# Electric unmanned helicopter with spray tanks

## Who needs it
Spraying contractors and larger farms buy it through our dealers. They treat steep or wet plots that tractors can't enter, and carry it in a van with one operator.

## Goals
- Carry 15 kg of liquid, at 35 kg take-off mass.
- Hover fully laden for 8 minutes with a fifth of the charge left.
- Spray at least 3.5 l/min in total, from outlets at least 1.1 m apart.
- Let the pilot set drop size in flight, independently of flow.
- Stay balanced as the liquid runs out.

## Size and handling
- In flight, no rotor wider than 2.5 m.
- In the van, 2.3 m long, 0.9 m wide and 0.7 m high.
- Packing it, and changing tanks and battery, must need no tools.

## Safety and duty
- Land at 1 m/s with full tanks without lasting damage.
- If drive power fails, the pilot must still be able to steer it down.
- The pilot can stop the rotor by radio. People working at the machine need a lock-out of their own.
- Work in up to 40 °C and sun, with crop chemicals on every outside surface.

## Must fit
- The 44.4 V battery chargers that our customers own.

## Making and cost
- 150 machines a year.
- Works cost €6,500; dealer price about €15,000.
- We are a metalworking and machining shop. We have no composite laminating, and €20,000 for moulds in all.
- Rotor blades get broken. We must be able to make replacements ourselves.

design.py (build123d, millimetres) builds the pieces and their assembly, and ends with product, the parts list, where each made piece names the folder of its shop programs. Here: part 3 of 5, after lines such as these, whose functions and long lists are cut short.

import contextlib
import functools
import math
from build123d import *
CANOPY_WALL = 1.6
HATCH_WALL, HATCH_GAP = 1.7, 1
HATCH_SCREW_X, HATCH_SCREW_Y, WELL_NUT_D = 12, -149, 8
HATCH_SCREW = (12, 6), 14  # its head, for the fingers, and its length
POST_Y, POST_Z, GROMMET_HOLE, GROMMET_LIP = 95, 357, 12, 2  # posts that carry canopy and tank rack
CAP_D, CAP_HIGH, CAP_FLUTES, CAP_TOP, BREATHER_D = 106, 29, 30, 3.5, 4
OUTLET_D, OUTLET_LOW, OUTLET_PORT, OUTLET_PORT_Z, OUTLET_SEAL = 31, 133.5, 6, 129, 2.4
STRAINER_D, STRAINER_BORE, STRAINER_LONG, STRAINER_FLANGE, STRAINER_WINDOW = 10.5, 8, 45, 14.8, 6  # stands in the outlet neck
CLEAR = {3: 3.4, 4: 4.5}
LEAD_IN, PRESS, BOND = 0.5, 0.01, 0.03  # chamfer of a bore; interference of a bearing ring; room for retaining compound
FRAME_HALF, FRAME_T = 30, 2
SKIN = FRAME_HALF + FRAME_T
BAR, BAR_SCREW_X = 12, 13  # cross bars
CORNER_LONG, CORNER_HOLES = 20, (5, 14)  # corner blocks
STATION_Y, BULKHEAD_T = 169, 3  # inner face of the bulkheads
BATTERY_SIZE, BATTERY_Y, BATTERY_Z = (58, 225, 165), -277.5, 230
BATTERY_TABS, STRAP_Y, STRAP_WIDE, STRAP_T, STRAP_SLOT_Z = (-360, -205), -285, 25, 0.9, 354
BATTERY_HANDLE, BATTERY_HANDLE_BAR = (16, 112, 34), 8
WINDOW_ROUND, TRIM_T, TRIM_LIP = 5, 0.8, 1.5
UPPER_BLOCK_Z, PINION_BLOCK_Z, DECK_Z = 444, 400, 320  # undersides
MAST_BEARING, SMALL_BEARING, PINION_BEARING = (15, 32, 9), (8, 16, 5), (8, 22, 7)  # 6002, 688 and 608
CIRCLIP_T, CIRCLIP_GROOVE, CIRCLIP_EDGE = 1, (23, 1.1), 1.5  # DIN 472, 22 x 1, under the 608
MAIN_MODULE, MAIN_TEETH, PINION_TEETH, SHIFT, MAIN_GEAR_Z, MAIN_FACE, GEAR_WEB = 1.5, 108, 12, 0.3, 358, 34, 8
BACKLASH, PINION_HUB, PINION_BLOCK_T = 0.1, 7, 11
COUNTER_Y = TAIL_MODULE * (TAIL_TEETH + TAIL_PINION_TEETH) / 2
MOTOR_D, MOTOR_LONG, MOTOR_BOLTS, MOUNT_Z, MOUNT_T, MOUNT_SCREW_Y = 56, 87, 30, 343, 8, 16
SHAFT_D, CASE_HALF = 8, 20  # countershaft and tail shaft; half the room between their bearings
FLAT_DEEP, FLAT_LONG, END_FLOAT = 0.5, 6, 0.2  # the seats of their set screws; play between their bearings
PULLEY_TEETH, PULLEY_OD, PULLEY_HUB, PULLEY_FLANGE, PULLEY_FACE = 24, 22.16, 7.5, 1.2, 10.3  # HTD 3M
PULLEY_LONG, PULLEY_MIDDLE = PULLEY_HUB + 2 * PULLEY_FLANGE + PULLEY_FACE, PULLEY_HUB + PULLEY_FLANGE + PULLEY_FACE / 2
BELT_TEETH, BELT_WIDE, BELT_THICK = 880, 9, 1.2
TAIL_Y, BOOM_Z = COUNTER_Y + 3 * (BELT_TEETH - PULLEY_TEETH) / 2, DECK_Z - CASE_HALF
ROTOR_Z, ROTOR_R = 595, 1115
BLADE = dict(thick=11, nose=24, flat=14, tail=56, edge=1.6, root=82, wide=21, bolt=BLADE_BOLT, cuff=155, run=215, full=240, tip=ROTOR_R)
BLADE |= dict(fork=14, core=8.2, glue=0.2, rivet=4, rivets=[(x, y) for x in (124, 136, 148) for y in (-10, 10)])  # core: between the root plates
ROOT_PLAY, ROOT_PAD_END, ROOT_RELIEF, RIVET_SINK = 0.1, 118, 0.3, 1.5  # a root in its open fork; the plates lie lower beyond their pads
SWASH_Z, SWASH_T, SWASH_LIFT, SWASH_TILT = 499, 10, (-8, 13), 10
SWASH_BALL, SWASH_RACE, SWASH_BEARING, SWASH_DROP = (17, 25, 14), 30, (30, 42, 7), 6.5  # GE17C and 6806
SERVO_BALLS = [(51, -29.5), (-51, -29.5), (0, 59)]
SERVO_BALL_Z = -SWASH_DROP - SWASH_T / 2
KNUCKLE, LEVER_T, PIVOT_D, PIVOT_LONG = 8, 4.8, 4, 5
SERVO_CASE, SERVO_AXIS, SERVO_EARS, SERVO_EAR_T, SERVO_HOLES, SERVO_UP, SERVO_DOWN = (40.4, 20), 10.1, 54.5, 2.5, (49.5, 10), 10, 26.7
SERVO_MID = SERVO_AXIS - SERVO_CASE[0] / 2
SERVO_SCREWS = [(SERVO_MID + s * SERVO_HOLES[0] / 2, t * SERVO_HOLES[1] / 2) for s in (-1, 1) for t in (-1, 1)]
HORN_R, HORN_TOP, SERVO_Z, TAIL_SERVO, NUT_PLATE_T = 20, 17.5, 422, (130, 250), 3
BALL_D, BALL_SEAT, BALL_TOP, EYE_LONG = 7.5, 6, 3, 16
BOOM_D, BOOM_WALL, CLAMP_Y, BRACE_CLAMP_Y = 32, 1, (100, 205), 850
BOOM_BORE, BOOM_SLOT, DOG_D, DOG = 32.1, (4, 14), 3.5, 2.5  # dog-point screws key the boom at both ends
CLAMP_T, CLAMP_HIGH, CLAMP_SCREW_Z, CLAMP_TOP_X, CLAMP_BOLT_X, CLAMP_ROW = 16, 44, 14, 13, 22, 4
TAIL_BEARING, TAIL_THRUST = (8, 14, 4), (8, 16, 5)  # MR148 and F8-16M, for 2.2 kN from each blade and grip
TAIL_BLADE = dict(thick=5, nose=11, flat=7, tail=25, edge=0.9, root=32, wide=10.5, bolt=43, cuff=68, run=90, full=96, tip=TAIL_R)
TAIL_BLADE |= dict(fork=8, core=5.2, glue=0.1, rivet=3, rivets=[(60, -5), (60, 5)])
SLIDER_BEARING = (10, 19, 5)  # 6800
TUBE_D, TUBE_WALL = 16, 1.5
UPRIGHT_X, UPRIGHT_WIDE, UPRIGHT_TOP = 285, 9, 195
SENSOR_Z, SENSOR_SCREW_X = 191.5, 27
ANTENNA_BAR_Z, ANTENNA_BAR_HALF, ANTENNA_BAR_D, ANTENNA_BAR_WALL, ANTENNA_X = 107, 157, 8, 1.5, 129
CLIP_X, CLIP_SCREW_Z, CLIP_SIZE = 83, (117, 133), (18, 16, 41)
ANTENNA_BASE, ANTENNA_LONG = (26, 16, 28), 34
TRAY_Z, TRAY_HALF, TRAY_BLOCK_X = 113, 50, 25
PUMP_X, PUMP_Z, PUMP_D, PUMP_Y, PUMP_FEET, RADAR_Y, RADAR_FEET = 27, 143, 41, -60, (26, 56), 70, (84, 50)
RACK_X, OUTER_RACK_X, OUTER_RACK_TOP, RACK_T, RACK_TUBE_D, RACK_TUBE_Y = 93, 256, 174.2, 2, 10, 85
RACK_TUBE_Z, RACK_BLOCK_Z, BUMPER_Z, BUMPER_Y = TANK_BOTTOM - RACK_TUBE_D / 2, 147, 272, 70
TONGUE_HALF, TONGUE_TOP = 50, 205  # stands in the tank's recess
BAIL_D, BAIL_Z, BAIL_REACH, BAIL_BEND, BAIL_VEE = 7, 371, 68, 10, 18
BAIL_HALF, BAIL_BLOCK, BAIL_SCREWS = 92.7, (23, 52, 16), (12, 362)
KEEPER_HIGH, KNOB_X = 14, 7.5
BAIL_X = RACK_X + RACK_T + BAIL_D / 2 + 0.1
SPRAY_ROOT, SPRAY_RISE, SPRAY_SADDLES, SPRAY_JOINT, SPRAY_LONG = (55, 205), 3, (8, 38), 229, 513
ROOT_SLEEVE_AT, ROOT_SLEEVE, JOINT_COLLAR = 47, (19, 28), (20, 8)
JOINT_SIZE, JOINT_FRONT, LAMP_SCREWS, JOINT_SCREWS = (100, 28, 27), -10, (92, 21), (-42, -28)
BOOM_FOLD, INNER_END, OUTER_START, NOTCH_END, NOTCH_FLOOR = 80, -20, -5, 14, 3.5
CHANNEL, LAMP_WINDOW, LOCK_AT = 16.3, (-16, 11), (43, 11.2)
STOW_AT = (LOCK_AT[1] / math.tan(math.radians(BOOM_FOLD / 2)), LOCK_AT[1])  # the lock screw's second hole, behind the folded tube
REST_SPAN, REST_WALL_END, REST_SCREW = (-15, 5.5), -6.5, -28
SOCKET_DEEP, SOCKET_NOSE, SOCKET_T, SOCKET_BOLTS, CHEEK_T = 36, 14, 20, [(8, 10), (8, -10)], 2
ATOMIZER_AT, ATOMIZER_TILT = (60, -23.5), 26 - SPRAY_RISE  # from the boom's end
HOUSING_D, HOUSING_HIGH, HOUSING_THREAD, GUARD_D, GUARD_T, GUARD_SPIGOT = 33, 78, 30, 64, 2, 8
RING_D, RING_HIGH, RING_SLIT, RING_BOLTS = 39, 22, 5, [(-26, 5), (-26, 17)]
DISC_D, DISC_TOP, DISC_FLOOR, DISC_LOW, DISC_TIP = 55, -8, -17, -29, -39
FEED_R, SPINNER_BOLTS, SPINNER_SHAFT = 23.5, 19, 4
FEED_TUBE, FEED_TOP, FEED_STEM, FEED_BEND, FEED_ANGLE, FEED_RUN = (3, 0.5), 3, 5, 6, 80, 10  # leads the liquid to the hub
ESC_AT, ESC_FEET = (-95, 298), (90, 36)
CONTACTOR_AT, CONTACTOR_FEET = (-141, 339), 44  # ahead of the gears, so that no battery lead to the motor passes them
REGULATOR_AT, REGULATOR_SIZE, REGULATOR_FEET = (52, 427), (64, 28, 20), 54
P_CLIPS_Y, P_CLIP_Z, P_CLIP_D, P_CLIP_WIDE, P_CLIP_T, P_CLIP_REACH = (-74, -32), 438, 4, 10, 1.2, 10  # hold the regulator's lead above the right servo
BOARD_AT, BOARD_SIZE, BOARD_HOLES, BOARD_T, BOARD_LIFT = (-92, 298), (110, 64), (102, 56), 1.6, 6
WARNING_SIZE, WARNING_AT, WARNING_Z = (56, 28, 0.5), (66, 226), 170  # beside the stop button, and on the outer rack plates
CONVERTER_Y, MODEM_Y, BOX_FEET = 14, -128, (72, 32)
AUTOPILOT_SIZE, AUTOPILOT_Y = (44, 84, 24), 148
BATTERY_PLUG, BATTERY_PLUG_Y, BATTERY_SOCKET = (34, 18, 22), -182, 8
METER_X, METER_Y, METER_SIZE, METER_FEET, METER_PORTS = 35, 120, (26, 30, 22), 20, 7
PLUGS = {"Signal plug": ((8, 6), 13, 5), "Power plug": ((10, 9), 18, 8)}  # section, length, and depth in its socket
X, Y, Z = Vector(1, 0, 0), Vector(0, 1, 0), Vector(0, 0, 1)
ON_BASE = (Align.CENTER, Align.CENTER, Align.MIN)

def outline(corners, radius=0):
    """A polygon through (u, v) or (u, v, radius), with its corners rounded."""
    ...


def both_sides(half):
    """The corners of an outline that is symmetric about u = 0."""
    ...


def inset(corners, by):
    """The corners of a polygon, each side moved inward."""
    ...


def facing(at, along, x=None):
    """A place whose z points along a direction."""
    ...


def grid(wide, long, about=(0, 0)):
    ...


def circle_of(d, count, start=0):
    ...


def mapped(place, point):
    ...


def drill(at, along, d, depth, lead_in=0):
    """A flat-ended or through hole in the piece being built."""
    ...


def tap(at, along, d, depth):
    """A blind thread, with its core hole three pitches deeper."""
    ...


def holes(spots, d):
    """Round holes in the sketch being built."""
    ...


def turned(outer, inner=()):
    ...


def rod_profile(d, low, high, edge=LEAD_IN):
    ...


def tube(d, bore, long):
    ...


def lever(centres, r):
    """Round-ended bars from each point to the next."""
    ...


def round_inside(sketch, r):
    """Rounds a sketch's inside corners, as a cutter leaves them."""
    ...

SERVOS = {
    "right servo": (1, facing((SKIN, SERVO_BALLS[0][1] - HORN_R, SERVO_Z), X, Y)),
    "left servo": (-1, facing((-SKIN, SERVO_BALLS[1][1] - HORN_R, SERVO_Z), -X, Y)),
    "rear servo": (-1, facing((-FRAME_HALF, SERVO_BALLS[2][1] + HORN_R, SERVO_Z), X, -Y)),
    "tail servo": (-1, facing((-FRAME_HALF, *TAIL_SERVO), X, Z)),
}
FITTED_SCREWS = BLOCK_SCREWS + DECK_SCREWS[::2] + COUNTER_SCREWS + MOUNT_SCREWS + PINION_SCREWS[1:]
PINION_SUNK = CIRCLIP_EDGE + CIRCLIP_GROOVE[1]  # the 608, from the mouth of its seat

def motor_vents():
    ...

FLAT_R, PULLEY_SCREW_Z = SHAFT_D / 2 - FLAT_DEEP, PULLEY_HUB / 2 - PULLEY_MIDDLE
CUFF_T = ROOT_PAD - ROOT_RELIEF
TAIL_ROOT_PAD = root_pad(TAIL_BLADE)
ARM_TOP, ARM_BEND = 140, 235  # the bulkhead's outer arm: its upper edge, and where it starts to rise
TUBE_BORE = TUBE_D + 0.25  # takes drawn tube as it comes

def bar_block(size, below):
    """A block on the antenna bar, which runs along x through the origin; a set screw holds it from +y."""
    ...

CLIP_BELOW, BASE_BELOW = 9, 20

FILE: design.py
def make_bar_clip():
    with BuildPart() as clip:
        add(bar_block(CLIP_SIZE, CLIP_BELOW))
        for z in CLIP_SCREW_Z:
            drill((0, -CLIP_SIZE[1] / 2, z - ANTENNA_BAR_Z), Y, 3, CLIP_SIZE[1])
    return clip.part


def make_antenna_base():
    with BuildPart() as base:
        add(bar_block(ANTENNA_BASE, BASE_BELOW))
        tap(Z * -BASE_BELOW, Z, 6, 9)
    return base.part


# ---- Tank racks, drawn for the side at +x

RACK_BLOCK_HOLES = [(s * (STATION_Y - BAR / 2), RACK_BLOCK_Z + CORNER_HOLES[0]) for s in (-1, 1)]
RACK_TUBE_HOLES = [(s * RACK_TUBE_Y, RACK_TUBE_Z) for s in (-1, 1)]
BAIL_HOLES = [(s * BAIL_SCREWS[0], BAIL_SCREWS[1]) for s in (-1, 1)]


def make_rack_plate():
    """In (y, z)."""
    with BuildPart() as plate:
        with BuildSketch():
            add(outline(both_sides([(STATION_Y - 0.2, 146), (STATION_Y - 0.2, 178), (132, 200, 20), (108, 368), (34, 368, 10), (22, 380)]), 3))
            for window in ([(8, 178), (112, 178), (104, 256), (8, 256)], [(8, 288), (98, 288), (90, 340), (8, 340)]):
                for side in (-1, 1):
                    add(outline([(side * y, z) for y, z in window], 8), mode=Mode.SUBTRACT)
            holes(RACK_TUBE_HOLES + [(-POST_Y, POST_Z), (POST_Y, POST_Z)], CLEAR[4])
            holes(RACK_BLOCK_HOLES + BAIL_HOLES, CLEAR[3])
        extrude(amount=RACK_T)
    return plate.part


def make_outer_rack_plate():
    """In (y, z); its two notches drop over the bulkheads' arms, and its tongue holds the tank in while the bail holds it down."""
    notch = ARM_TOP + (153 - ARM_TOP) * (OUTER_RACK_X + RACK_T - ARM_BEND) / (UPRIGHT_X - UPRIGHT_WIDE / 2 - ARM_BEND)
    with BuildPart() as plate:
        with BuildSketch():
            add(outline(both_sides([(140, 140, 10), (160, 121), (184, 121), (184, 160), (140, OUTER_RACK_TOP, 10), (TONGUE_HALF, OUTER_RACK_TOP, 1), (TONGUE_HALF - 3, TONGUE_TOP, 8)]), 3))
            with Locations(*[(s * (STATION_Y + BULKHEAD_T / 2), notch) for s in (-1, 1)]):
                Rectangle(BULKHEAD_T + 0.3, 60, align=(Align.CENTER, Align.MAX), mode=Mode.SUBTRACT)
            holes(RACK_TUBE_HOLES, CLEAR[4])
        extrude(amount=RACK_T)
    return plate.part


RACK_BAR_LONG = OUTER_RACK_X - RACK_X - RACK_T


def make_rack_bar():
    with BuildPart() as bar:
        Cylinder(RACK_TUBE_D / 2, RACK_BAR_LONG, align=ON_BASE)
        tap((0, 0, 0), Z, 4, 10)
        tap(Z * RACK_BAR_LONG, -Z, 4, 10)
    return bar.part


PAD_T = 3


def make_rack_pad():
    """In (y, z), between the canopy's grommets and the rack plate."""
    with BuildPart() as pad:
        with BuildSketch():
            add(outline(both_sides([(POST_Y + 12, 335), (POST_Y + 12, 367), (POST_Y - 14, 367), (POST_Y - 22, 344)]), 5))
            holes([(-POST_Y, POST_Z), (POST_Y, POST_Z)], 8.3)
        extrude(amount=PAD_T)
    return pad.part


def make_tank_bail():
    """A hoop whose legs lie on the tank's front and rear brows; the vee in its back, clamped flat, keeps it from turning."""
    half = [(BAIL_REACH, BAIL_HALF), (0, BAIL_HALF), (0, BAIL_VEE)]
    with BuildPart() as bail:
        with BuildLine() as path:
            FilletPolyline(*[(x, -y) for x, y in half], (BAIL_VEE, 0), *half[::-1], radius=BAIL_BEND)
        with BuildSketch(Plane((BAIL_REACH, -BAIL_HALF, 0), z_dir=-X)):
            Circle(BAIL_D / 2)
        sweep(path=path.line)
    return bail.part


BAIL_WALL = RACK_X + RACK_T - BAIL_X


def make_bail_block():
    """In (x, z) from the bail, which lies on its top."""
    wide, long, high = BAIL_BLOCK
    top, out = -BAIL_D / 2, BAIL_WALL + wide - 2
    with BuildPart() as block:
        with BuildSketch(Plane.XY.offset(-long / 2)):
            add(outline([(BAIL_WALL, top - high), (out - 7, top - high, 3), (out, top - 7, 3), (out, top), (BAIL_WALL, top)]))
        extrude(amount=long)
        drill((KNOB_X, top, 0), -Y, 4, high)
        for z in (-BAIL_SCREWS[0], BAIL_SCREWS[0]):
            tap((BAIL_WALL, BAIL_SCREWS[1] - BAIL_Z, z), X, 3, 9)
    return block.part


def make_bail_keeper():
    """Lies on the bail; the red knob draws it down."""
    wide, long, _ = BAIL_BLOCK
    back, out, top = BAIL_WALL + 0.2, BAIL_WALL + wide, BAIL_D / 2 + KEEPER_HIGH
    with BuildPart() as keeper:
        with BuildSketch(Plane.XY.offset(-long / 2)):
            add(outline([(back, BAIL_D / 2), (out, BAIL_D / 2), (out, 8, 2), (out - 3, top, 2), (1, top, 2), (back, 9, 2)]))
        extrude(amount=long)
        drill((KNOB_X, top, 0), -Y, CLEAR[4], top)
    return keeper.part


# ---- Spray booms: x runs outward along the boom, y is up, z points to the tank

INNER_BOOM, OUTER_END = SPRAY_JOINT + INNER_END, SPRAY_LONG - SPRAY_JOINT - 1
JOINT_BACK = JOINT_FRONT + JOINT_SIZE[2]
FOLD_STOP = NOTCH_END * math.cos(math.radians(BOOM_FOLD)) - TUBE_D / 2 * math.sin(math.radians(BOOM_FOLD))  # the channel's end, which the folded tube meets


def make_inner_boom():
    return tube(TUBE_D, TUBE_D - 2 * TUBE_WALL, INNER_BOOM)


def make_boom_sleeve():
    """Bonded on the inner boom, which it stiffens where that leaves the bulkhead."""
    return tube(ROOT_SLEEVE[0], TUBE_BORE, ROOT_SLEEVE[1])


def make_boom_collar():
    """Bonded on the inner boom; the boom joint stops against it."""
    return tube(JOINT_COLLAR[0], TUBE_BORE, JOINT_COLLAR[1])


def outer_tube():
    with BuildPart() as blank:
        with Locations(Z * OUTER_START):
            add(tube(TUBE_D, TUBE_D - 2 * TUBE_WALL, OUTER_END - OUTER_START))
        drill(Y * -TUBE_D / 2, Y, DOG_D + 0.05, TUBE_D)
    return blank.part


def make_outer_boom():
    """Along z from its pivot; the notch at +x lets hose and cable round the fold."""
    with BuildPart() as boom:
        add(outer_tube())
        with Locations((NOTCH_FLOOR, 0, NOTCH_END)):
            Box(TUBE_D, TUBE_D, 2 * NOTCH_END, align=(Align.MIN, Align.CENTER, Align.MAX), mode=Mode.SUBTRACT)
    return boom.part


def joint_block():
    long, high, deep = JOINT_SIZE
    with BuildPart() as block:
        with BuildSketch(Plane.YZ):
            with Locations((0, JOINT_FRONT + deep / 2)):
                RectangleRounded(high, deep, 2)
        extrude(amount=long / 2, both=True)
        drill(X * -long / 2, X, TUBE_BORE, long)
        for x in JOINT_SCREWS:
            drill((x, 0, 0), -Y, 4, high)
        for x, z in ((0, 0), LOCK_AT, STOW_AT):
            drill((x, -high / 2, z), Y, 5, high)
        for x, z in (LOCK_AT, STOW_AT):
            drill((x, -high / 2, z), Y, 6.1, (high + CHANNEL) / 2)
        for spot in grid(*LAMP_SCREWS):
            tap((*spot, JOINT_FRONT), Z, 3, 6)
    return block.part


def make_boom_joint():
    """The folding clamp: the outer tube swings out of its channel on two trunnions, once the lock screw behind it is drawn.

    In its second hole the same screw keeps the tube folded.
    """
    with BuildPart() as joint:
        add(joint_block())
        for (start, end), depth in (((FOLD_STOP, JOINT_SIZE[0]), JOINT_BACK), (LAMP_WINDOW, JOINT_FRONT)):
            with BuildSketch():
                with Locations(((start + end) / 2, 0)):
                    RectangleRounded(end - start, CHANNEL, 3.2)
            extrude(amount=depth, mode=Mode.SUBTRACT)
    return joint.part


def make_boom_rest():
    """A fork on the bulkhead's upright that carries the boom joint; z runs outward along the boom, and the tank lies at -x."""
    face, wall, half = -TUBE_D / 2 - BULKHEAD_T, -JOINT_BACK - 0.4, JOINT_SIZE[1] / 2 + 0.1
    back, front, foot = wall - 7, -JOINT_FRONT, REST_SCREW - 6
    corners = [(face, foot), (face - 8, foot, 2), (back, -half - 8, 3), (back, half + 3.5, 3), (front, half + 3.5), (front, half), (wall, half, 2.6)]
    corners += [(wall, -half, 2.6), (front, -half), (front, -half - 4.5), (face, -half - 4.5, 2.6)]
    with BuildPart() as rest:
        with BuildSketch(Plane.XY.offset(REST_SPAN[0])):
            add(outline(corners))
        extrude(amount=REST_SPAN[1] - REST_SPAN[0])
        with Locations(Z * REST_WALL_END):
            Box(JOINT_SIZE[0], 2 * half, JOINT_SIZE[0], align=ON_BASE, mode=Mode.SUBTRACT)
        tap((face, REST_SCREW, 0), -X, 3, 7.5)
    return rest.part

def make_boom_socket():
    """Bonded on the boom's end, which lies at x = 0; hose and cable pass through it."""
    half = [(-SOCKET_DEEP, 10, 1), (-SOCKET_DEEP + 1, 14, 1.5), (-SOCKET_DEEP + 7, 14, 1.5), (-SOCKET_DEEP + 9, 10, 3.2), (-14, 10.5, 30), (6, 14.5, 6), (SOCKET_NOSE, 13, 2)]
    with BuildPart() as socket:
        with BuildSketch(Plane.XY.offset(-SOCKET_T / 2)):
            add(outline(half + [(x, -y, r) for x, y, r in half[::-1]]))
            holes(SOCKET_BOLTS, CLEAR[3])
        extrude(amount=SOCKET_T)
        drill(X * -SOCKET_DEEP, X, TUBE_BORE, SOCKET_DEEP, LEAD_IN)
        drill((0, 0, 0), X, TUBE_D - 2 * TUBE_WALL, SOCKET_NOSE)
    return socket.part


# The atomizer on the boom's end: z is its axis, x points outward
ATOMIZER_PLACE = Location((*ATOMIZER_AT, 0), (0, 0, ATOMIZER_TILT)) * facing((0, 0, 0), Y, X)
CHEEK_BOLTS = [tuple(mapped(ATOMIZER_PLACE, (r, 0, z)))[:2] for r, z in RING_BOLTS]


def make_atomizer_cheek():
    with BuildPart() as cheek:
        with BuildSketch():
            add(outline([(3, -15), (3, 15), (5, 18), (6, 47), (12, 47), (19, 8, 6), (27, -3, 6), (33, -10), (41, -29), (32.5, -34), (18, -15, 6)], 2))
            holes(SOCKET_BOLTS + CHEEK_BOLTS, CLEAR[3])
            add(outline([(9, 19), (9.2, 33), (13, 17)], 0.8), mode=Mode.SUBTRACT)
        extrude(amount=CHEEK_T)
    return cheek.part


def make_atomizer_ring():
    """The cheeks' two bolts draw its slit shut on the housing."""
    with BuildPart() as ring:
        with BuildSketch() as plan:
            Circle(RING_D / 2)
            with Locations((-20, 0)):
                RectangleRounded(22, SOCKET_T, 1.5)
            round_inside(plan, 3)
            with Locations((-25, 0)):
                Rectangle(30, RING_SLIT, mode=Mode.SUBTRACT)
        extrude(amount=RING_HIGH)
        drill(Z * RING_HIGH, -Z, HOUSING_D, RING_HIGH, LEAD_IN)
        for r, z in RING_BOLTS:
            drill((r, -SOCKET_T / 2, z), Y, CLEAR[3], SOCKET_T)
    return ring.part


HOUSING_CORE, HOUSING_LID, HOUSING_HOLE = HOUSING_THREAD - 1.1, 4.8, 10.2
HOUSING_OUT = [(HOUSING_D - 0.6, 0), (HOUSING_D, 0.3), (HOUSING_D, HOUSING_HIGH - 1), (HOUSING_D - 2, HOUSING_HIGH)]
HOUSING_MOUTH = [(HOUSING_THREAD + 0.65, 0), (HOUSING_THREAD + 0.05, 0.3), (HOUSING_THREAD + 0.05, 2)]  # bears on an O-ring 28 x 1
HOUSING_IN = HOUSING_MOUTH + [(HOUSING_THREAD, 2), (HOUSING_THREAD, GUARD_SPIGOT + 1), (HOUSING_CORE, GUARD_SPIGOT + 1), (HOUSING_CORE, HOUSING_HIGH - HOUSING_LID), (HOUSING_HOLE, HOUSING_HIGH - HOUSING_LID), (HOUSING_HOLE, HOUSING_HIGH)]


def make_atomizer_housing():
    return turned(HOUSING_OUT, HOUSING_IN)


SPINNER_SEAL = (SPINNER_SHAFT, 10, 4)
GUARD_OUT = [(GUARD_D, -GUARD_T), (GUARD_D, 0), (HOUSING_THREAD - 1.6, 0), (HOUSING_THREAD - 1.6, 2), (HOUSING_THREAD, 2), (HOUSING_THREAD, GUARD_SPIGOT - 0.7), (HOUSING_THREAD - 1.4, GUARD_SPIGOT)]
GUARD_IN = [(SPINNER_SEAL[1] + 0.6, -GUARD_T), (SPINNER_SEAL[1], 0.3 - GUARD_T), (SPINNER_SEAL[1], SPINNER_SEAL[2] - GUARD_T), (7, SPINNER_SEAL[2] - GUARD_T), (7, GUARD_SPIGOT)]


def make_atomizer_guard():
    with BuildPart() as guard:
        add(turned(GUARD_OUT, GUARD_IN))
        for spot in circle_of(SPINNER_BOLTS, 2, 90):
            drill((*spot, -GUARD_T), Z, CLEAR[3], GUARD_T + GUARD_SPIGOT)
        drill((FEED_R, 0, 0), -Z, 5.1, GUARD_T)
    return guard.part


DISC_HUB_TOP, DISC_SCREW_Z, SPINNER_END = -GUARD_T - 0.5, -5.3, -13
SPINNER_BORE = (SPINNER_SHAFT + 0.02, DISC_HUB_TOP - SPINNER_END + 1)
DISC_HUB_OUT = [(1.5, DISC_TIP), (3.5, DISC_LOW - 1), (4, DISC_LOW - 1), (5, DISC_LOW - 0.5), (5, DISC_FLOOR - 2), (3.8, DISC_FLOOR - 2), (3.8, DISC_FLOOR), (12, DISC_FLOOR), (12, DISC_HUB_TOP - 0.3), (11.4, DISC_HUB_TOP)]


def make_disc_hub():
    with BuildPart() as hub:
        add(turned(DISC_HUB_OUT))
        drill(Z * DISC_HUB_TOP, -Z, *SPINNER_BORE)
        drill(Z * DISC_SCREW_Z, X, 3, 7)
    return hub.part


DISC_OUT = [(9, DISC_LOW), (33, DISC_LOW + 4), (DISC_D, DISC_TOP - 0.5), (DISC_D, DISC_TOP)]
DISC_IN = [(5, DISC_LOW), (5, DISC_FLOOR), (40, DISC_FLOOR), (DISC_D - 3, DISC_TOP)]


def make_spray_disc():
    """A cup: liquid spreads from the hub over its floor, climbs its wall and leaves the rim as drops. Its drag screws it tight on the hub."""
    return turned(DISC_OUT, DISC_IN)


def make_feed_tube():
    """Down from the feed valve, then inward over the cup's floor."""
    (d, wall), reach = FEED_TUBE, FEED_BEND * math.tan(math.radians(FEED_ANGLE / 2))
    knee = Z * (-FEED_STEM - reach)
    with BuildPart() as feed:
        with BuildLine() as path:
            FilletPolyline(Z * FEED_TOP, knee, knee - Z.rotate(Axis.Y, FEED_ANGLE) * (reach + FEED_RUN), radius=FEED_BEND)
        with BuildSketch(Plane.XY.offset(FEED_TOP)):
            Circle(d / 2)
            Circle(d / 2 - wall, mode=Mode.SUBTRACT)
        sweep(path=path.line)
    return feed.part


def make_spray_board():
    with BuildPart() as board:
        with BuildSketch():
            RectangleRounded(*BOARD_SIZE, 3)
            holes(grid(*BOARD_HOLES), 3.2)
        extrude(amount=BOARD_T)
    return board.part


# ---- Standard parts

# Head diameter, head height and key of each screw
HEADS = {("ISO4762", 3): (5.5, 3, 2.5), ("ISO4762", 4): (7, 4, 3), ("ISO4762", 6): (10, 6, 5)}
HEADS |= {("ISO7380", 3): (5.7, 1.65, 2), ("ISO7380", 4): (7.6, 2.2, 2.5), ("ISO7380", 5): (9.5, 2.75, 3)}
INNER_RINGS = {MAST_BEARING: 20.4, SMALL_BEARING: 10.6, PINION_BEARING: 12.5, SLIDER_BEARING: 12.9, TAIL_BEARING: 9.9, SWASH_BEARING: 33.4}
PLAY = 0.06  # between the two parts of a unit that moves


def hexagon(across, z, high, mode=Mode.ADD):
    with BuildSketch(Plane.XY.offset(z), mode=Mode.PRIVATE) as section:
        RegularPolygon(across / 2, 6, major_radius=False)
    extrude(section.sketch, amount=high, mode=mode)


def screw_size(code):
    d, long = code.split("M")[-1].split("x")
    return int(d), int(long)


def make_screw(code):
    kind, (d, long) = code.split()[0], screw_size(code)
    profile, top, key = [(0.77 * d, -long), (d, 0.12 * d - long), (d, 0)], 0, d / 2
    if (kind, d) in HEADS:
        head, top, key = HEADS[kind, d]
        profile += [(head, 0), (head, 0.9 * top), (0.92 * head, top)] if kind == "ISO4762" else [(head, 0), (head, 0.15 * top), (0.9 * head, 0.45 * top), (0.56 * head, top)]
    with BuildPart() as screw:
        add(turned(profile))
        if kind != "ROD":
            hexagon(key, top, -0.45 * d, Mode.SUBTRACT)
    return screw.part


def make_nut(d, across, high):
    with BuildPart() as nut:
        hexagon(across, 0, high)
        drill((0, 0, 0), Z, d, high)
    return nut.part


def make_flanged_screw():
    with BuildPart() as screw:
        add(make_screw("ISO7380 M3x8"))
        Cylinder(6.9 / 2, 0.3, align=ON_BASE)
    return screw.part


def make_root_rivet():
    """As set: flush in both plates."""
    d, half = BLADE["rivet"] + 0.1, BLADE["core"] / 2 + CUFF_T
    return turned([(d + 2 * RIVET_SINK, -half), (d, RIVET_SINK - half), (d, half - RIVET_SINK), (d + 2 * RIVET_SINK, half)])


def make_tail_root_rivet():
    """As set, with a round head at each end."""
    d, half, (head, high) = TAIL_BLADE["rivet"] + 0.1, TAIL_BLADE["core"] / 2 + TAIL_ROOT_PAD, (5.2, 1.8)
    with BuildPart() as rivet:
        with BuildSketch(Plane.XZ):
            with BuildLine():
                Polyline((head / 2, -half), (d / 2, -half), (d / 2, half), (head / 2, half))
                for side in (-1, 1):
                    TangentArc((0, side * (half + high)), (head / 2, side * half), tangent=(1, 0))
                Line((0, -half - high), (0, half + high))
            make_face()
        revolve(axis=Axis.Z)
    return rivet.part


def make_circlip():
    """As sprung into its groove; it thins towards its lugs."""
    outer, back, lug, gap = CIRCLIP_GROOVE[0] / 2, 2.5, 4.2, 5.1
    eyes = [tuple(Vector(0, lug / 2 + 0.1 - outer).rotate(Axis.Z, turn))[:2] for turn in (-29, 29)]
    with BuildPart() as ring:
        with BuildSketch():
            Circle(outer)
            holes([(0, -0.2 * back)], 2 * (outer - 0.8 * back))
            with Locations(*eyes):
                Circle(lug / 2)
            Rectangle(gap, 2 * outer, align=(Align.CENTER, Align.MAX), mode=Mode.SUBTRACT)
            holes(eyes, 2)
        extrude(amount=CIRCLIP_T)
    return ring.part


P_CLIP_AXIS = P_CLIP_T + P_CLIP_D / 2


def make_p_clip():
    """Closed, on z = 0; the lead runs along y and the screw stands at +x."""
    with BuildPart() as clip:
        with BuildSketch(Plane.XZ):
            Rectangle(P_CLIP_REACH + P_CLIP_WIDE / 2, 2 * P_CLIP_T, align=(Align.MIN, Align.MIN))
            with Locations((0, P_CLIP_AXIS)):
                Circle(P_CLIP_AXIS)
            holes([(0, P_CLIP_AXIS)], P_CLIP_D)
        extrude(amount=P_CLIP_WIDE / 2, both=True)
        fillet(clip.edges().filter_by(Axis.Z).group_by(Axis.X)[-1], 4)
        drill(X * P_CLIP_REACH, Z, 4.4, 2 * P_CLIP_T)
    return clip.part


def make_dowel(d, long):
    return turned(rod_profile(d, 0, long, d / 10))


def make_o_ring(bore, cord):
    with BuildPart() as ring:
        Torus((bore + cord) / 2, cord / 2)
    return ring.part


def raceway(size, play=0):
    d, middle = INNER_RINGS[size] + play, size[2] / 2
    return [(d, 0), (d, middle - 0.6), (d + 0.8, middle - 0.5), (d + 0.8, middle + 0.5), (d, middle + 0.6), (d, size[2])]


def make_inner_ring(size):
    return turned(raceway(size), [(size[0], 0), (size[0], size[2])])


def make_outer_ring(size):
    return turned(rod_profile(size[1], 0, size[2], 0.2), raceway(size, PLAY))


def make_housing_washer(size):
    """The half of a thrust bearing that lies in the grip, with the balls."""
    return tube(size[1], size[0] + size[0] / 10, 0.65 * size[2])


def make_shaft_washer(size):
    with BuildPart() as washer:
        with Locations(Z * 0.65 * size[2]):
            add(tube(size[1] - 0.2, size[0], 0.35 * size[2]))
    return washer.part


# Shoulder screws: shoulder (d, length), thread (d, length), head (d, height), key
PIVOT_SCREW = (PIVOT_D, PIVOT_LONG), (3, 5.5), (7, 3), 2
TAIL_BOLT = (5, 22), (4, 8), (9, 4), 2.5
FITTED_SCREW = (5, 6), (4, 8), (9, 4), 2.5
SLEEVE_PIN = (5, 25), (4, 8), (9, 4), 2.5
MAIN_BOLT = (8, 30), (6, 7), (13, 3), 4
BOOM_LOCK = (6, 22), (5, 6), (14, 3), 0


def make_shoulder_screw(shoulder, thread, head, key):
    """Its shoulder ends on z = 0, and its thread points to -z."""
    (d, long), (size, reach), (wide, high) = shoulder, thread, head
    with BuildPart() as screw:
        add(turned([(0.77 * size, -reach), (size, 0.12 * size - reach), (size, 0), (d - 0.02, 0), (d - 0.02, long), (wide, long), (wide, long + high - 0.4), (wide - 0.8, long + high)]))
        if key:
            hexagon(key, long + high, -0.6 * high, Mode.SUBTRACT)
    return screw.part


def make_trunnion():
    """Its dog point stands in a tube's wall."""
    with BuildPart() as screw:
        add(turned([(DOG_D, -8), (DOG_D, DOG - 8), (5, DOG - 8), (5, 0)]))
        hexagon(2.5, 0, -2, Mode.SUBTRACT)
    return screw.part


BLADE_NUT = (27, 6)


def make_blade_nut():
    with BuildPart() as nut:
        add(turned(rod_profile(BLADE_NUT[0], 0, BLADE_NUT[1]), [(6, 0), (6, BLADE_NUT[1])]))
    return nut.part


def make_swash_ball():
    bore, d, wide = SWASH_BALL
    with BuildPart() as ball:
        Sphere(d / 2)
        Box(SWASH_RACE, SWASH_RACE, wide, mode=Mode.INTERSECT)
        drill(Z * -wide / 2, Z, bore, wide)
    return ball.part


def make_swash_race():
    with BuildPart() as race:
        Cylinder(SWASH_RACE / 2, SWASH_T)
        Sphere((SWASH_BALL[1] + PLAY) / 2, mode=Mode.SUBTRACT)
    return race.part


def make_link_ball():
    with BuildPart() as ball:
        Sphere(BALL_D / 2)
        Box(10, 10, 2 * BALL_TOP, mode=Mode.INTERSECT)
        add(turned([(5.5, -BALL_SEAT), (5.5, 0.8 - BALL_SEAT), (4.4, 1.6 - BALL_SEAT), (4.4, -2)]))
        drill(Z * -BALL_SEAT, Z, 3.05, BALL_SEAT + BALL_TOP)
    return ball.part


def make_link_eye():
    with BuildPart() as eye:
        with BuildSketch():
            Circle(5.3)
            Rectangle(8, 5, align=(Align.MIN, Align.CENTER))
        extrude(amount=1.6, both=True)
        with Locations(facing((0, 0, 0), X)):
            add(turned([(3, 6), (5.5, 8), (5.5, EYE_LONG)]))
        Sphere((BALL_D + PLAY) / 2, mode=Mode.SUBTRACT)
        drill(X * EYE_LONG, -X, 3, EYE_LONG - 7)
    return eye.part


# ---- Bought units


def case(size, feet=(), rounding=3):
    """A box on z = 0 with M3 threads in its underside."""
    with BuildPart(mode=Mode.PRIVATE) as box:
        with BuildSketch():
            RectangleRounded(*size[:2], rounding)
        extrude(amount=size[2])
        chamfer(box.faces().sort_by(Axis.Z)[-1].edges(), 1)
        for spot in feet:
            drill((*spot, 0), Z, 3, FOOT_THREAD)
    return box.part


FOOT_THREAD, SPLINE, HORN_LOW = 7, (5.9, 15.5), 12.5


# The keyed sockets of each unit, in its own coordinates: the plug, its place and the way that it faces
SIGNAL, POWER = PLUGS
SOCKETS = {
    "Motor controller": {"minus": (POWER, (-50, -10, 9), -X), "plus": (POWER, (-50, 2, 9), -X), "signal": (SIGNAL, (50, -10, 9), X)},
    "Contactor": {"in": (POWER, (8, 15, 18), Y), "out": (POWER, (-18, 8, 18), -X), "coil": (SIGNAL, (18, -5, 16), X)},
    "Flight regulator": {"in": (POWER, (-32, 6, 12), -X), "out 1": (POWER, (32, -6, 12), X), "out 2": (POWER, (32, 6, 12), X)},
    "Converter": {"in": (POWER, (-6, 2, 19), Z), "out": (POWER, (7, 12, 19), Z)},
    "Radio modem": {"bus": (SIGNAL, (0, 21, 6), Y), "sensor": (SIGNAL, (10, -8, 12), Z), -1: (SIGNAL, (-41, 0, 6), -X), 1: (SIGNAL, (41, 0, 6), X)},
    "Height radar": {"in": (SIGNAL, (-8, 2, 0), -Z), "out": (SIGNAL, (8, 2, 0), -Z)},
    "Autopilot": {"supply 1": (POWER, (8, 26, 24), Z), "supply 2": (POWER, (-8, 26, 24), Z), "board": (SIGNAL, (-22, -10, 9), -X), "tail servo": (SIGNAL, (-22, 4, 9), -X)},
}
SOCKETS["Motor controller"] |= {phase: (POWER, (x, -23, 9), -Y) for phase, x in zip("UVW", (-36, -24, -12))}
SOCKETS["Flight regulator"] |= {name: (SIGNAL, (x, 0, REGULATOR_SIZE[2]), Z) for name, x in (("arm", -6), ("hold", 7), ("command", 20))}
SOCKETS["Autopilot"] |= {"bus": (SIGNAL, (22, -20, 15), X), "motor": (SIGNAL, (22, -4, 9), X), "command": (SIGNAL, (22, 9, 8), X), "receiver": (SIGNAL, (0, 42, 10), Y)}
SOCKETS["Autopilot"] |= {name + " servo": (SIGNAL, (x, -28, 24), Z) for name, x in (("right", 14), ("left", 3), ("rear", -14))}


def make_plug(kind):
    """Its cut corner is its key."""
    (wide, high), long, deep = PLUGS[kind]
    with BuildPart(mode=Mode.PRIVATE) as plug:
        with BuildSketch(Plane.XY.offset(-deep)) as section:
            Rectangle(wide, high)
            chamfer(section.vertices().group_by(Axis.X)[-1].sort_by(Axis.Y)[-1], 2)
        extrude(amount=long)
        chamfer(plug.faces().sort_by(Axis.Z)[0].edges(), 0.5)
    return plug.part


def socket_place(at, way):
    return facing(at, way, Y if way.X else X)


def with_sockets(name, box):
    with BuildPart(mode=Mode.PRIVATE) as unit:
        add(box)
        for kind, at, way in SOCKETS[name].values():
            with Locations(socket_place(at, way)):
                add(make_plug(kind), mode=Mode.SUBTRACT)
    return unit.part


def make_servo_case():
    with BuildPart() as servo:
        with BuildSketch(Plane.XY.offset(-SERVO_DOWN)):
            with Locations((SERVO_MID, 0)):
                RectangleRounded(*SERVO_CASE, 1.5)
        extrude(amount=SERVO_DOWN + SERVO_UP)
        with BuildSketch():
            with Locations((SERVO_MID, 0)):
                RectangleRounded(SERVO_EARS, SERVO_CASE[1] - 1, 1.5)
            holes(SERVO_SCREWS, 4.4)
        extrude(amount=SERVO_EAR_T)
        Cylinder(6.5, SERVO_UP + 1.6, align=ON_BASE)
        drill((0, 0, 0), Z, SPLINE[0] + PLAY, SPLINE[1])
    return servo.part


def spline():
    with BuildSketch(mode=Mode.PRIVATE) as section:
        RegularPolygon(SPLINE[0] / 2, 8)
    return section.sketch


def make_servo_output():
    with BuildPart() as output:
        Cylinder(SPLINE[0] / 2, SERVO_UP + 2, align=ON_BASE)
        extrude(spline(), amount=SPLINE[1])
        drill(Z * SPLINE[1], -Z, 3, 6)
    return output.part


def make_servo_horn():
    with BuildPart() as horn:
        with BuildSketch(Plane.XY.offset(HORN_LOW)):
            Circle(6)
            add(lever([(0, 0), (HORN_R, 0)], 3.5))
            holes([(0, 0)], 3.2)
            holes([(HORN_R, 0)], 3)
        extrude(amount=HORN_TOP - HORN_LOW)
        extrude(spline(), amount=SPLINE[1], mode=Mode.SUBTRACT)
    return horn.part


MOTOR_SHAFT, MOTOR_FLAT_Z = PINION_BLOCK_Z + PINION_SUNK + PINION_BEARING[2] - MOUNT_Z, MAIN_GEAR_Z - 1 - PINION_HUB / 2 - MOUNT_Z


def make_motor_stator():
    """From the mounting face: end shield with its air inlets, bearing tube, and the wound stack with the gaps between its coils."""
    with BuildPart() as stator:
        add(turned([(45, 10 - MOTOR_LONG), (45, -16), (20, -16), (20, -12), (MOTOR_D, -12), (MOTOR_D, -3), (MOTOR_D - 6, 0), (15.9, 0), (15.9, 2)], [(SHAFT_D + PLAY, 10 - MOTOR_LONG), (SHAFT_D + PLAY, 2)]))
        for spot in circle_of(MOTOR_BOLTS, 4, 45):
            drill((*spot, 0), -Z, 4, 9)
        extrude(motor_vents(), amount=-12, mode=Mode.SUBTRACT)
        with BuildSketch(Plane.XY.offset(-16)):
            with PolarLocations(16.5, 12):
                SlotOverall(10, 3.5)
        extrude(amount=-MOTOR_LONG, mode=Mode.SUBTRACT)
    return stator.part


def make_motor_rotor():
    """The bell's end is a fan, which draws air down through the windings and throws it out of the skirt."""
    with BuildPart() as rotor:
        add(turned([(MOTOR_D - 8, -MOTOR_LONG), (MOTOR_D, 4 - MOTOR_LONG), (MOTOR_D, -12.5), (46, -12.5), (46, 6 - MOTOR_LONG), (14, 6 - MOTOR_LONG), (14, 10 - MOTOR_LONG), (SHAFT_D, 10 - MOTOR_LONG), (SHAFT_D, MOTOR_SHAFT - LEAD_IN), (SHAFT_D - 1, MOTOR_SHAFT)]))
        for spot in circle_of(31, 6):
            drill((*spot, -MOTOR_LONG), Z, 11, 6)
        with Locations(Z * (8 - MOTOR_LONG)), PolarLocations(MOTOR_D / 2 - 3, 12):
            Box(10, 8, 3.5, mode=Mode.SUBTRACT)
        with Locations((FLAT_R, 0, MOTOR_FLAT_Z)):
            Box(SHAFT_D, SHAFT_D, FLAT_LONG, align=(Align.MIN, Align.CENTER, Align.CENTER), mode=Mode.SUBTRACT)
    return rotor.part


def make_pulley():
    with BuildPart() as pulley:
        with BuildSketch(Plane.XY.offset(PULLEY_HUB + PULLEY_FLANGE)):
            Circle(PULLEY_OD / 2)
            with PolarLocations(PULLEY_OD / 2, PULLEY_TEETH):
                SlotOverall(2.56, 1.9, mode=Mode.SUBTRACT)
        extrude(amount=PULLEY_FACE)
        with Locations(Z * PULLEY_HUB, Z * (PULLEY_LONG - PULLEY_FLANGE)):
            Cylinder(13, PULLEY_FLANGE, align=ON_BASE)
        Cylinder(8, PULLEY_HUB, align=ON_BASE)
        drill((0, 0, 0), Z, SHAFT_D, PULLEY_LONG)
        for way in (X, Y):
            drill(Z * PULLEY_HUB / 2, way, 4, 9)
    return pulley.part


def make_tail_belt():
    """From the countershaft along y, with a quarter twist; its teeth are left off"""
    span, middle = TAIL_Y - COUNTER_Y, (PULLEY_OD + BELT_THICK) / 2
    with BuildPart() as belt:
        for side in (-1, 1):
            for k in range(5):
                with BuildSketch(Plane((side * middle * (1 - k / 4), span * k / 4, side * middle * k / 4), X.rotate(Axis.Y, -22.5 * k), Y)):
                    Rectangle(BELT_THICK, BELT_WIDE)
            loft()
        for plane in (Plane((0, 0, 0), X, -Z), Plane((0, span, 0), Z, -X)):
            with BuildSketch(plane):
                Circle(PULLEY_OD / 2 + BELT_THICK)
                Circle(PULLEY_OD / 2, mode=Mode.SUBTRACT)
                split(bisect_by=Plane.XZ, keep=Keep.BOTTOM)
            extrude(amount=BELT_WIDE / 2, both=True)
    return belt.part


def make_battery():
    with BuildPart() as battery:
        Box(*BATTERY_SIZE, align=ON_BASE)
        fillet(battery.edges(), 4)
        wide, long, high = BATTERY_HANDLE
        with BuildSketch(Plane.YZ):
            for by, mode in ((0, Mode.ADD), (BATTERY_HANDLE_BAR, Mode.SUBTRACT)):
                add(outline(both_sides([(long / 2 - by, BATTERY_SIZE[2], 0), (long / 2 - by, BATTERY_SIZE[2] + high - by)]), 16 - by), mode=mode)
        extrude(amount=wide / 2, both=True)
        with Locations((0, BATTERY_PLUG_Y - BATTERY_Y, BATTERY_SIZE[2] - BATTERY_SOCKET)):
            add(make_battery_plug(), mode=Mode.SUBTRACT)
    return battery.part


def make_battery_plug():
    return case(BATTERY_PLUG)


def make_battery_strap():
    """In (x, z). Each end is sewn round the top of a side frame; it closes on the pack, under the handle."""
    side, top, foot, eye = BATTERY_SIZE[0] / 2, BATTERY_Z + BATTERY_SIZE[2], STRAP_SLOT_Z + 1.5, 372
    with BuildPart() as strap:
        with BuildSketch():
            add(outline(both_sides([(side + STRAP_T, foot, 0), (side + STRAP_T, top + STRAP_T)]), 4 + STRAP_T))
            add(outline(both_sides([(side, foot, 0), (side, top)]), 4), mode=Mode.SUBTRACT)
            with Locations(*[(s * (FRAME_HALF + FRAME_T / 2), (foot + eye) / 2) for s in (-1, 1)]):
                Rectangle(FRAME_T + 2 * STRAP_T, eye - foot + 2 * STRAP_T)
                Rectangle(FRAME_T, eye - foot, mode=Mode.SUBTRACT)
        extrude(amount=STRAP_WIDE / 2, both=True)
    return strap.part


def make_motor_controller():
    with BuildPart() as controller:
        add(case((ESC_FEET[0] + 10, ESC_FEET[1] + 10, 24), grid(*ESC_FEET)))
        with Locations(Z * 24), GridLocations(0, 5, 1, 8):
            Box(ESC_FEET[0] + 10, 2.5, 14, mode=Mode.SUBTRACT)
    return with_sockets("Motor controller", controller.part)


CONTACTOR_HOLES = [(s * CONTACTOR_FEET / 2, 0) for s in (-1, 1)]


def make_contactor():
    with BuildPart() as contactor:
        add(case((CONTACTOR_FEET + 10, 30, 9), CONTACTOR_HOLES))
        add(case((36, 30, 26)))
    return with_sockets("Contactor", contactor.part)


REGULATOR_HOLES = [(s * REGULATOR_FEET / 2, 0) for s in (-1, 1)]


def make_flight_regulator():
    return with_sockets("Flight regulator", case(REGULATOR_SIZE, REGULATOR_HOLES))


def make_autopilot():
    return with_sockets("Autopilot", case(AUTOPILOT_SIZE))


def make_converter():
    return with_sockets("Converter", case((BOX_FEET[0] + 10, BOX_FEET[1] + 10, 19), grid(*BOX_FEET)))


def make_modem():
    return with_sockets("Radio modem", case((BOX_FEET[0] + 10, BOX_FEET[1] + 10, 12), grid(*BOX_FEET)))


def make_radar():
    return with_sockets("Height radar", case((RADAR_FEET[0] + 10, RADAR_FEET[1] + 10, 11), grid(*RADAR_FEET)))


SENSOR_HOLES = [(s * SENSOR_SCREW_X, 0) for s in (-1, 1)]


def make_range_sensor():
    with BuildPart() as sensor:
        add(case((2 * SENSOR_SCREW_X + 8, 15, 13), SENSOR_HOLES, 2))
        for x in (-12, 12):
            drill((x, 0, 13), -Z, 10, 1)
    return sensor.part


RECEIVER_BACK = 38


def make_satellite_receiver():
    with BuildPart() as receiver:
        with BuildSketch():
            add(outline(both_sides([(CLAMP_TOP_X + 5, -5), (CLAMP_TOP_X + 5, 8), (7, RECEIVER_BACK + 7)]), 3))
            holes([(-CLAMP_TOP_X, 0), (CLAMP_TOP_X, 0)], CLEAR[3])
        extrude(amount=FRAME_T)
        with Locations(Y * RECEIVER_BACK):
            add(turned([(8, 0), (8, 18), (50, 20), (50, 29), (42, 34)]))
    return receiver.part


def make_antenna():
    return turned([(20, -ANTENNA_LONG), (21, 1 - ANTENNA_LONG), (23, 0), (6, 0), (6, 8)])


def make_stop_button():
    return turned([(14, -28), (14, -9.5), (16, -9.5), (16, 0), (20, 0), (20, 5), (12, 5), (12, 13), (30, 13), (30, 22), (22, 27)])


def make_stop_nut():
    return tube(20, 16, 4)


PUMP_ENDS, PUMP_HEAD, PUMP_PORTS = (-44, 36), 20, 9  # the ends of its motor and its head, from the middle of its foot
HOSE_BARB, BARB_BORE = 8, 3.2
PUMP_NOSE = PUMP_ENDS[1] + HOSE_BARB


def hose_barb():
    return turned([(4.2, 0), (4.2, 4), (5, 4), (4, HOSE_BARB)], [(BARB_BORE, 0), (BARB_BORE, HOSE_BARB)])


def make_pump():
    """On its foot; motor and head run along y, and the barbs point to +y."""
    axis, (tail, head) = PUMP_Z - TRAY_Z - FRAME_T, PUMP_ENDS
    with BuildPart() as pump:
        add(case((PUMP_FEET[0] + 8, PUMP_FEET[1] + 10, 12), grid(*PUMP_FEET)))
        with Locations(facing(Z * axis, Y)):
            add(turned([(PUMP_D - 4, tail), (PUMP_D, tail + 2), (PUMP_D, head - PUMP_HEAD), (PUMP_D - 3, head - PUMP_HEAD), (PUMP_D - 3, head)]))
        with Locations(*[facing((x, head, axis), Y) for x in (-PUMP_PORTS, PUMP_PORTS)]):
            add(hose_barb())
    return pump.part


METER_HOLES = [(0, s * METER_FEET / 2) for s in (-1, 1)]


def make_flow_meter():
    """Both barbs point to -y."""
    with BuildPart() as meter:
        add(case(METER_SIZE, METER_HOLES))
        with Locations(*[facing((x, -METER_SIZE[1] / 2, METER_SIZE[2] - 8), -Y) for x in (-METER_PORTS, METER_PORTS)]):
            add(hose_barb())
    return meter.part


LAMP_T, LENS = 5, (58, 14)


def make_lamp_housing():
    with BuildPart() as lamp:
        with BuildSketch():
            RectangleRounded(*JOINT_SIZE[:2], 4)
            holes(grid(*LAMP_SCREWS), CLEAR[3])
        extrude(amount=LAMP_T)
        add(make_lamp_lens(), mode=Mode.SUBTRACT)
    return lamp.part


def make_lamp_lens():
    with BuildPart() as lens:
        with BuildSketch(Plane.XY.offset(LAMP_T - 2)):
            Rectangle(*LENS)
            holes(grid(*LENS), 5)
        extrude(amount=3)
    return lens.part


SPINNER_LONG = 64
SPINNER_SOCKET = HOUSING_HIGH - GUARD_SPIGOT + 10  # the top of the socket on its end


def make_spinner_stator():
    """Its socket stands on its axis, through the housing's lid, so that the housing winds up no lead as it is screwed on."""
    with BuildPart() as stator:
        add(turned(rod_profile(26, 0, SPINNER_LONG) + [(10, SPINNER_LONG), (10, SPINNER_SOCKET)]))
        drill((0, 0, 0), Z, SPINNER_SHAFT + PLAY, 6)
        drill(Z * 6, Z, 12 + PLAY, 36)
        for spot in circle_of(SPINNER_BOLTS, 2, 90):
            drill((*spot, 0), Z, 3, 5)
    return stator.part


def make_spinner_rotor():
    end = SPINNER_END - GUARD_SPIGOT
    return turned([(SPINNER_SHAFT, end), (SPINNER_SHAFT, 6.03), (12, 6.03), (12, 41.97)])


def make_feed_valve():
    """An elbow on the guard that opens under the pump's pressure only."""
    with BuildPart() as valve:
        add(turned([(5, -FEED_STEM), (5, 0), (7, 0), (7, 11)]))
        with Locations(facing(Z * 7, -Y)):
            add(turned([(4.2, 0), (4.2, 6), (5, 6), (4, 10)]))
        drill(Z * -FEED_STEM, Z, FEED_TUBE[0] + 0.05, FEED_STEM + FEED_TOP)
        drill(Z * FEED_TOP, Z, 2, 8.5 - FEED_TOP)
        drill(Z * 7, -Y, BARB_BORE, 10)
    return valve.part


BARB_END, BARB_THREAD = 45.5, 11
LATCH_AT, LATCH_SIZE, LATCH_BUTTON = 24, (13, 10, 13), (4, 5)


def make_tank_coupling():
    """A banjo that swivels on its hollow screw; it shuts the tank when the button on its latch lets the hose go."""
    port = OUTLET_PORT_Z - OUTLET_LOW
    with BuildPart() as coupling:
        add(turned([(14, 2 * port), (14, 0), (OUTLET_PORT, 0), (OUTLET_PORT, BARB_THREAD)]))
        hexagon(10, 2 * port, -3.5)
        with Locations(facing(Z * port, -X)):
            add(turned([(7, 0), (7, 16), (8.5, 16), (8.5, 33.5), (4.2, 33.5), (4.2, 38.5), (5, 38.5), (4.2, 42), (5, 42), (4, BARB_END)]))
        with Locations((-LATCH_AT, 0, port)):
            Box(*LATCH_SIZE, align=ON_BASE)
            with Locations((3, 0, LATCH_SIZE[2])):
                Cylinder(LATCH_BUTTON[0] / 2, LATCH_BUTTON[1], align=ON_BASE)
        drill(Z * BARB_THREAD, -Z, BARB_BORE, BARB_THREAD - port + 2)
        drill(Z * port, -X, BARB_BORE, BARB_END)
    return coupling.part


def make_strainer():
    """Its flange is caught inside the outlet's O-ring, and it comes out with the cap for rinsing. The gauze over its windows is left off"""
    outer = [(STRAINER_FLANGE, 0), (STRAINER_FLANGE, OUTLET_SEAL), (STRAINER_D, OUTLET_SEAL), (STRAINER_D, STRAINER_LONG - 1), (STRAINER_D - 2, STRAINER_LONG)]
    with BuildPart() as strainer:
        add(turned(outer))
        drill((0, 0, 0), Z, STRAINER_BORE, STRAINER_LONG - 2)
        with BuildSketch(Plane.XZ):
            add(outline(both_sides([(STRAINER_WINDOW / 2, OUTLET_SEAL + 1), (STRAINER_WINDOW / 2, STRAINER_LONG - 3)]), 1))
        extrude(amount=STRAINER_D, both=True, mode=Mode.SUBTRACT)
    return strainer.part


def make_breather_valve():
    """Lets air into the tank and no liquid out."""
    low = -CAP_TOP
    return turned([(2.5, low - 5), (BREATHER_D + 1, low - 1), (BREATHER_D + 1, low), (BREATHER_D, low), (BREATHER_D, 0), (8, 0), (7, 1)], [(1.5, low - 5), (1.5, 1)])


PLUG_LOW, PLUG_ARM = 5, (23, 32)  # from the housing's top; the cable leaves at this height and distance


def make_angled_plug():
    high, long = PLUG_ARM
    with BuildPart() as plug:
        add(turned([(12, PLUG_LOW), (12, PLUG_LOW + 9), (10, PLUG_LOW + 10), (10.5, high + 5)]))
        with Locations(facing(Z * high, -X)):
            add(turned([(9.6, 0), (9.6, 14), (7.5, 15), (6, long)]))
        drill(Z * PLUG_LOW, Z, 10, 5)
    return plug.part


def make_grommet():
    low = -CANOPY_WALL - GROMMET_LIP
    return turned([(GROMMET_HOLE, low), (13.5, -CANOPY_WALL - 0.5), (13.5, -CANOPY_WALL), (GROMMET_HOLE, -CANOPY_WALL), (GROMMET_HOLE, 0), (16, 0), (16, GROMMET_LIP)], [(8, low), (8, GROMMET_LIP)])


def make_well_nut():
    return turned([(WELL_NUT_D, -10), (WELL_NUT_D, -6), (9.4, -3), (WELL_NUT_D, -2), (WELL_NUT_D, 0), (11, 0), (11, HATCH_GAP)], [(4, -10), (4, HATCH_GAP)])


def make_tube_plug():
    bore = TUBE_D - 2 * TUBE_WALL
    return turned([(bore - 1, -10), (bore + 0.5, -8), (bore + 0.5, -2), (bore, -1), (bore, 0), (TUBE_D, 0), (TUBE_D, 1), (TUBE_D - 3, 2)], [(bore - 3, -10), (bore - 3, 0), (0, 0), (0, 2)])


def make_cable_bush():
    bore = TUBE_D - 2 * TUBE_WALL
    return turned([(bore - 0.5, -6), (bore + 0.3, -5), (bore + 0.3, -2), (bore, -1), (bore, 0), (TUBE_D, 0), (TUBE_D, 1)], [(bore - 1.5, -6), (bore - 1.5, 0), (bore, 1)])


def make_edge_trim(window, rounding, sheet):
    """Grommet strip round a window of a plate that lies on z = 0."""
    with BuildPart() as trim:
        with BuildSketch(Plane.XY.offset(-TRIM_T)):
            add(outline(inset(window, -TRIM_LIP), rounding + TRIM_LIP))
            add(outline(inset(window, TRIM_T), rounding - TRIM_T), mode=Mode.SUBTRACT)
        extrude(amount=sheet + 2 * TRIM_T)
        with BuildSketch():
            add(outline(inset(window, -2 * TRIM_LIP)))
            add(outline(window, rounding), mode=Mode.SUBTRACT)
        extrude(amount=sheet, mode=Mode.SUBTRACT)
    return trim.part


def make_cable_tie():
    """Round the tail boom and the receiver's cable on top of it."""
    with BuildPart() as tie:
        with BuildSketch():
            for grow, mode in ((1.2, Mode.ADD), (0, Mode.SUBTRACT)):
                Circle(BOOM_D / 2 + grow, mode=mode)
                with Locations((0, BOOM_D / 2)):
                    SlotCenterToCenter(4, 4 + 2 * grow, rotation=90, mode=mode)
        extrude(amount=1.8, both=True)
        with Locations(X * (BOOM_D / 2 + 2.5)):
            Box(4.6, 6.4, 6.2)
    return tie.part


def make_hatch_screw():
    """Turned by hand; the knurl on its head is left off"""
    (wide, high), long = HATCH_SCREW
    return turned([(3, -long), (4, 0.5 - long), (4, 0), (wide, 0), (wide, high - 0.5), (wide - 1, high)])


def make_rotor_warning():
    wide, high, thick = WARNING_SIZE
    with BuildPart() as plate:
        with BuildSketch():
            RectangleRounded(wide, high, 3)
        extrude(amount=thick)
    return plate.part


def make_hatch_pad():
    return turned([(10, 0), (10, HATCH_GAP)])


def make_bumper():
    return turned([(10, -5), (12, -1), (12, 0)])


KNOB_SCREW = 30

def make_bail_knob():
    with BuildPart() as knob:
        add(turned([(3, -KNOB_SCREW), (4, 0.5 - KNOB_SCREW), (4, 0), (10, 0), (12, 4), (12, 10), (8, 13)]))
        with BuildSketch(Plane.XZ):
            add(outline([(0, 6), (-13, 4, 1), (-13, 7, 2), (-6, 12.5, 4), (0, 12.5)]))
        extrude(amount=3, both=True)
    return knob.part


# ---- Where each copy stands, in the order of assembly. Screws in metal go in with threadlocker.

PLACES, BODIES, JOINS, STEPS = {}, {"frame": []}, [], [[]]
SCREW_NAMES = {"ISO4762": "Cap screw", "ISO7380": "Button screw", "ISO4026": "Set screw", "ROD": "Threaded rod"}
SCREW_CODES = {}
HERE, HALF_TURN = Location(), Location((0, 0, 0), (0, 0, 180))


def copy(name, place, body="frame"):
    PLACES.setdefault(name, []).append(place)
    BODIES.setdefault(body, []).append(label := f"{name}-{len(PLACES[name])}")
    return label


def put(copies, way=None, travel=40, **more):
    """One step: the way that the copies come from, or a list of moves from their place outward."""
    moves = {"path": [list(move) for move in way]} if isinstance(way, list) else {"from": list(Vector(way)), "travel": travel} if way else {}
    STEPS[-1].append({"put": copies if isinstance(copies, list) else [copies], **moves, **more})


def fit(name, place, way=None, body="frame", travel=40, join=None, **more):
    put(label := copy(name, place, body), way, travel, **more)
    JOINS.extend([label, other, join[0]] for other in (join or ())[1:])
    return label


@contextlib.contextmanager
def built_aside(name, way, travel=60, **more):
    STEPS.append([])
    yield
    steps = STEPS.pop()
    STEPS[-1].append({"group": name, "steps": steps})
    put("@" + name, way, travel, **more)


def way_of(place, direction=Z):
    return mapped(place, direction) - place.position


def screws(code, seats, out, body="frame", frame=HERE, sunk=0):
    """Screws whose heads bear on some points, all driven from one side."""
    name, out = f"{SCREW_NAMES[code.split()[0]]} {code.split()[1]}", way_of(frame, out)
    SCREW_CODES[name] = code
    put(labels := [copy(name, facing(mapped(frame, seat), out), body) for seat in seats], out, screw_size(code)[1] + sunk + 1)
    return labels


def nuts(seats, out, body="frame", frame=HERE, d=3):
    out = way_of(frame, out)
    put([copy(f"Lock nut M{d}", facing(mapped(frame, seat), out), body) for seat in seats], out, 8)


def bearing(name, place, way, housing, on, turns, travel=15, join="press"):
    """Both rings in one step; the outer one is pressed or bonded into its housing."""
    rings = [copy(name + " outer", place, on), copy(name + " inner", place, turns)]
    put(rings, way, travel)
    JOINS.append([rings[0], housing, join])
    return rings[1]


def side_screws(side, spots):
    if fitted := [spot for spot in spots if spot in FITTED_SCREWS]:
        (_, shoulder), (_, reach) = FITTED_SCREW[:2]
        put([copy("Fitted screw", facing((side * (SKIN - shoulder), *spot), X * side)) for spot in fitted], X * side, shoulder + reach + 1)
    if plain := [spot for spot in spots if spot not in FITTED_SCREWS]:
        screws("ISO7380 M4x10", [(side * SKIN, *spot) for spot in plain], X * side)


def beside(x, y=0, z=0):
    """For a plate that is drawn in (y, z) and lies on the +x side of x."""
    return facing((x, y, z), X, Y)


# ---- Links

SWASH_AT, HEAD_AT, TAIL_AT = Vector(0, 0, SWASH_Z), Vector(0, 0, ROTOR_Z), Vector(0, TAIL_Y, BOOM_Z)
HORN_BALLS = {name: mapped(place, (HORN_R, 0, HORN_TOP + BALL_SEAT)) for name, (_, place) in SERVOS.items()}
RING_BALLS = {name: SWASH_AT + Vector(*spot, SERVO_BALL_Z) for name, spot in zip(SERVOS, SERVO_BALLS)}


def ball_end(at, out, on, toward, body):
    along = (toward - at).normalized()
    put([copy("Link ball", facing(at, out), on), copy("Link eye", facing(at, out - along * out.dot(along), along), body)], -along, 12)


def ball_screw(at, out, on):
    screws("ISO4762 M3x14", [at + out * BALL_TOP], out, on)


def threaded_link(body, long, lower, upper, way, travel=20):
    """Two ball ends, each (centre, way it faces, body it sits on), on a threaded rod."""
    along = (upper[0] - lower[0]).normalized()
    with built_aside(body, way, travel):
        screws(f"ROD M3x{long}", [(lower[0] + upper[0] + along * long) / 2], along, body)
        ball_end(*lower, upper[0], body)
        ball_end(*upper, lower[0], body)
    ball_screw(*lower)


def servo_link(name):
    out = way_of(SERVOS[name][1])
    threaded_link(name + " link", 50, (HORN_BALLS[name], out, name), (RING_BALLS[name], out, "fixed ring"), out)


# ---- Frame and drive

PULLEY_STACK = [("Long spacer", PULLEY_LONG - PULLEY_MIDDLE), ("Pulley", -PULLEY_MIDDLE), ("Short spacer", -CASE_HALF)]  # from the belt's middle


def nut_plates(place, z):
    return [copy("Nut plate", place * Location((SERVO_MID + s * SERVO_HOLES[0] / 2, 0, z))) for s in (-1, 1)]
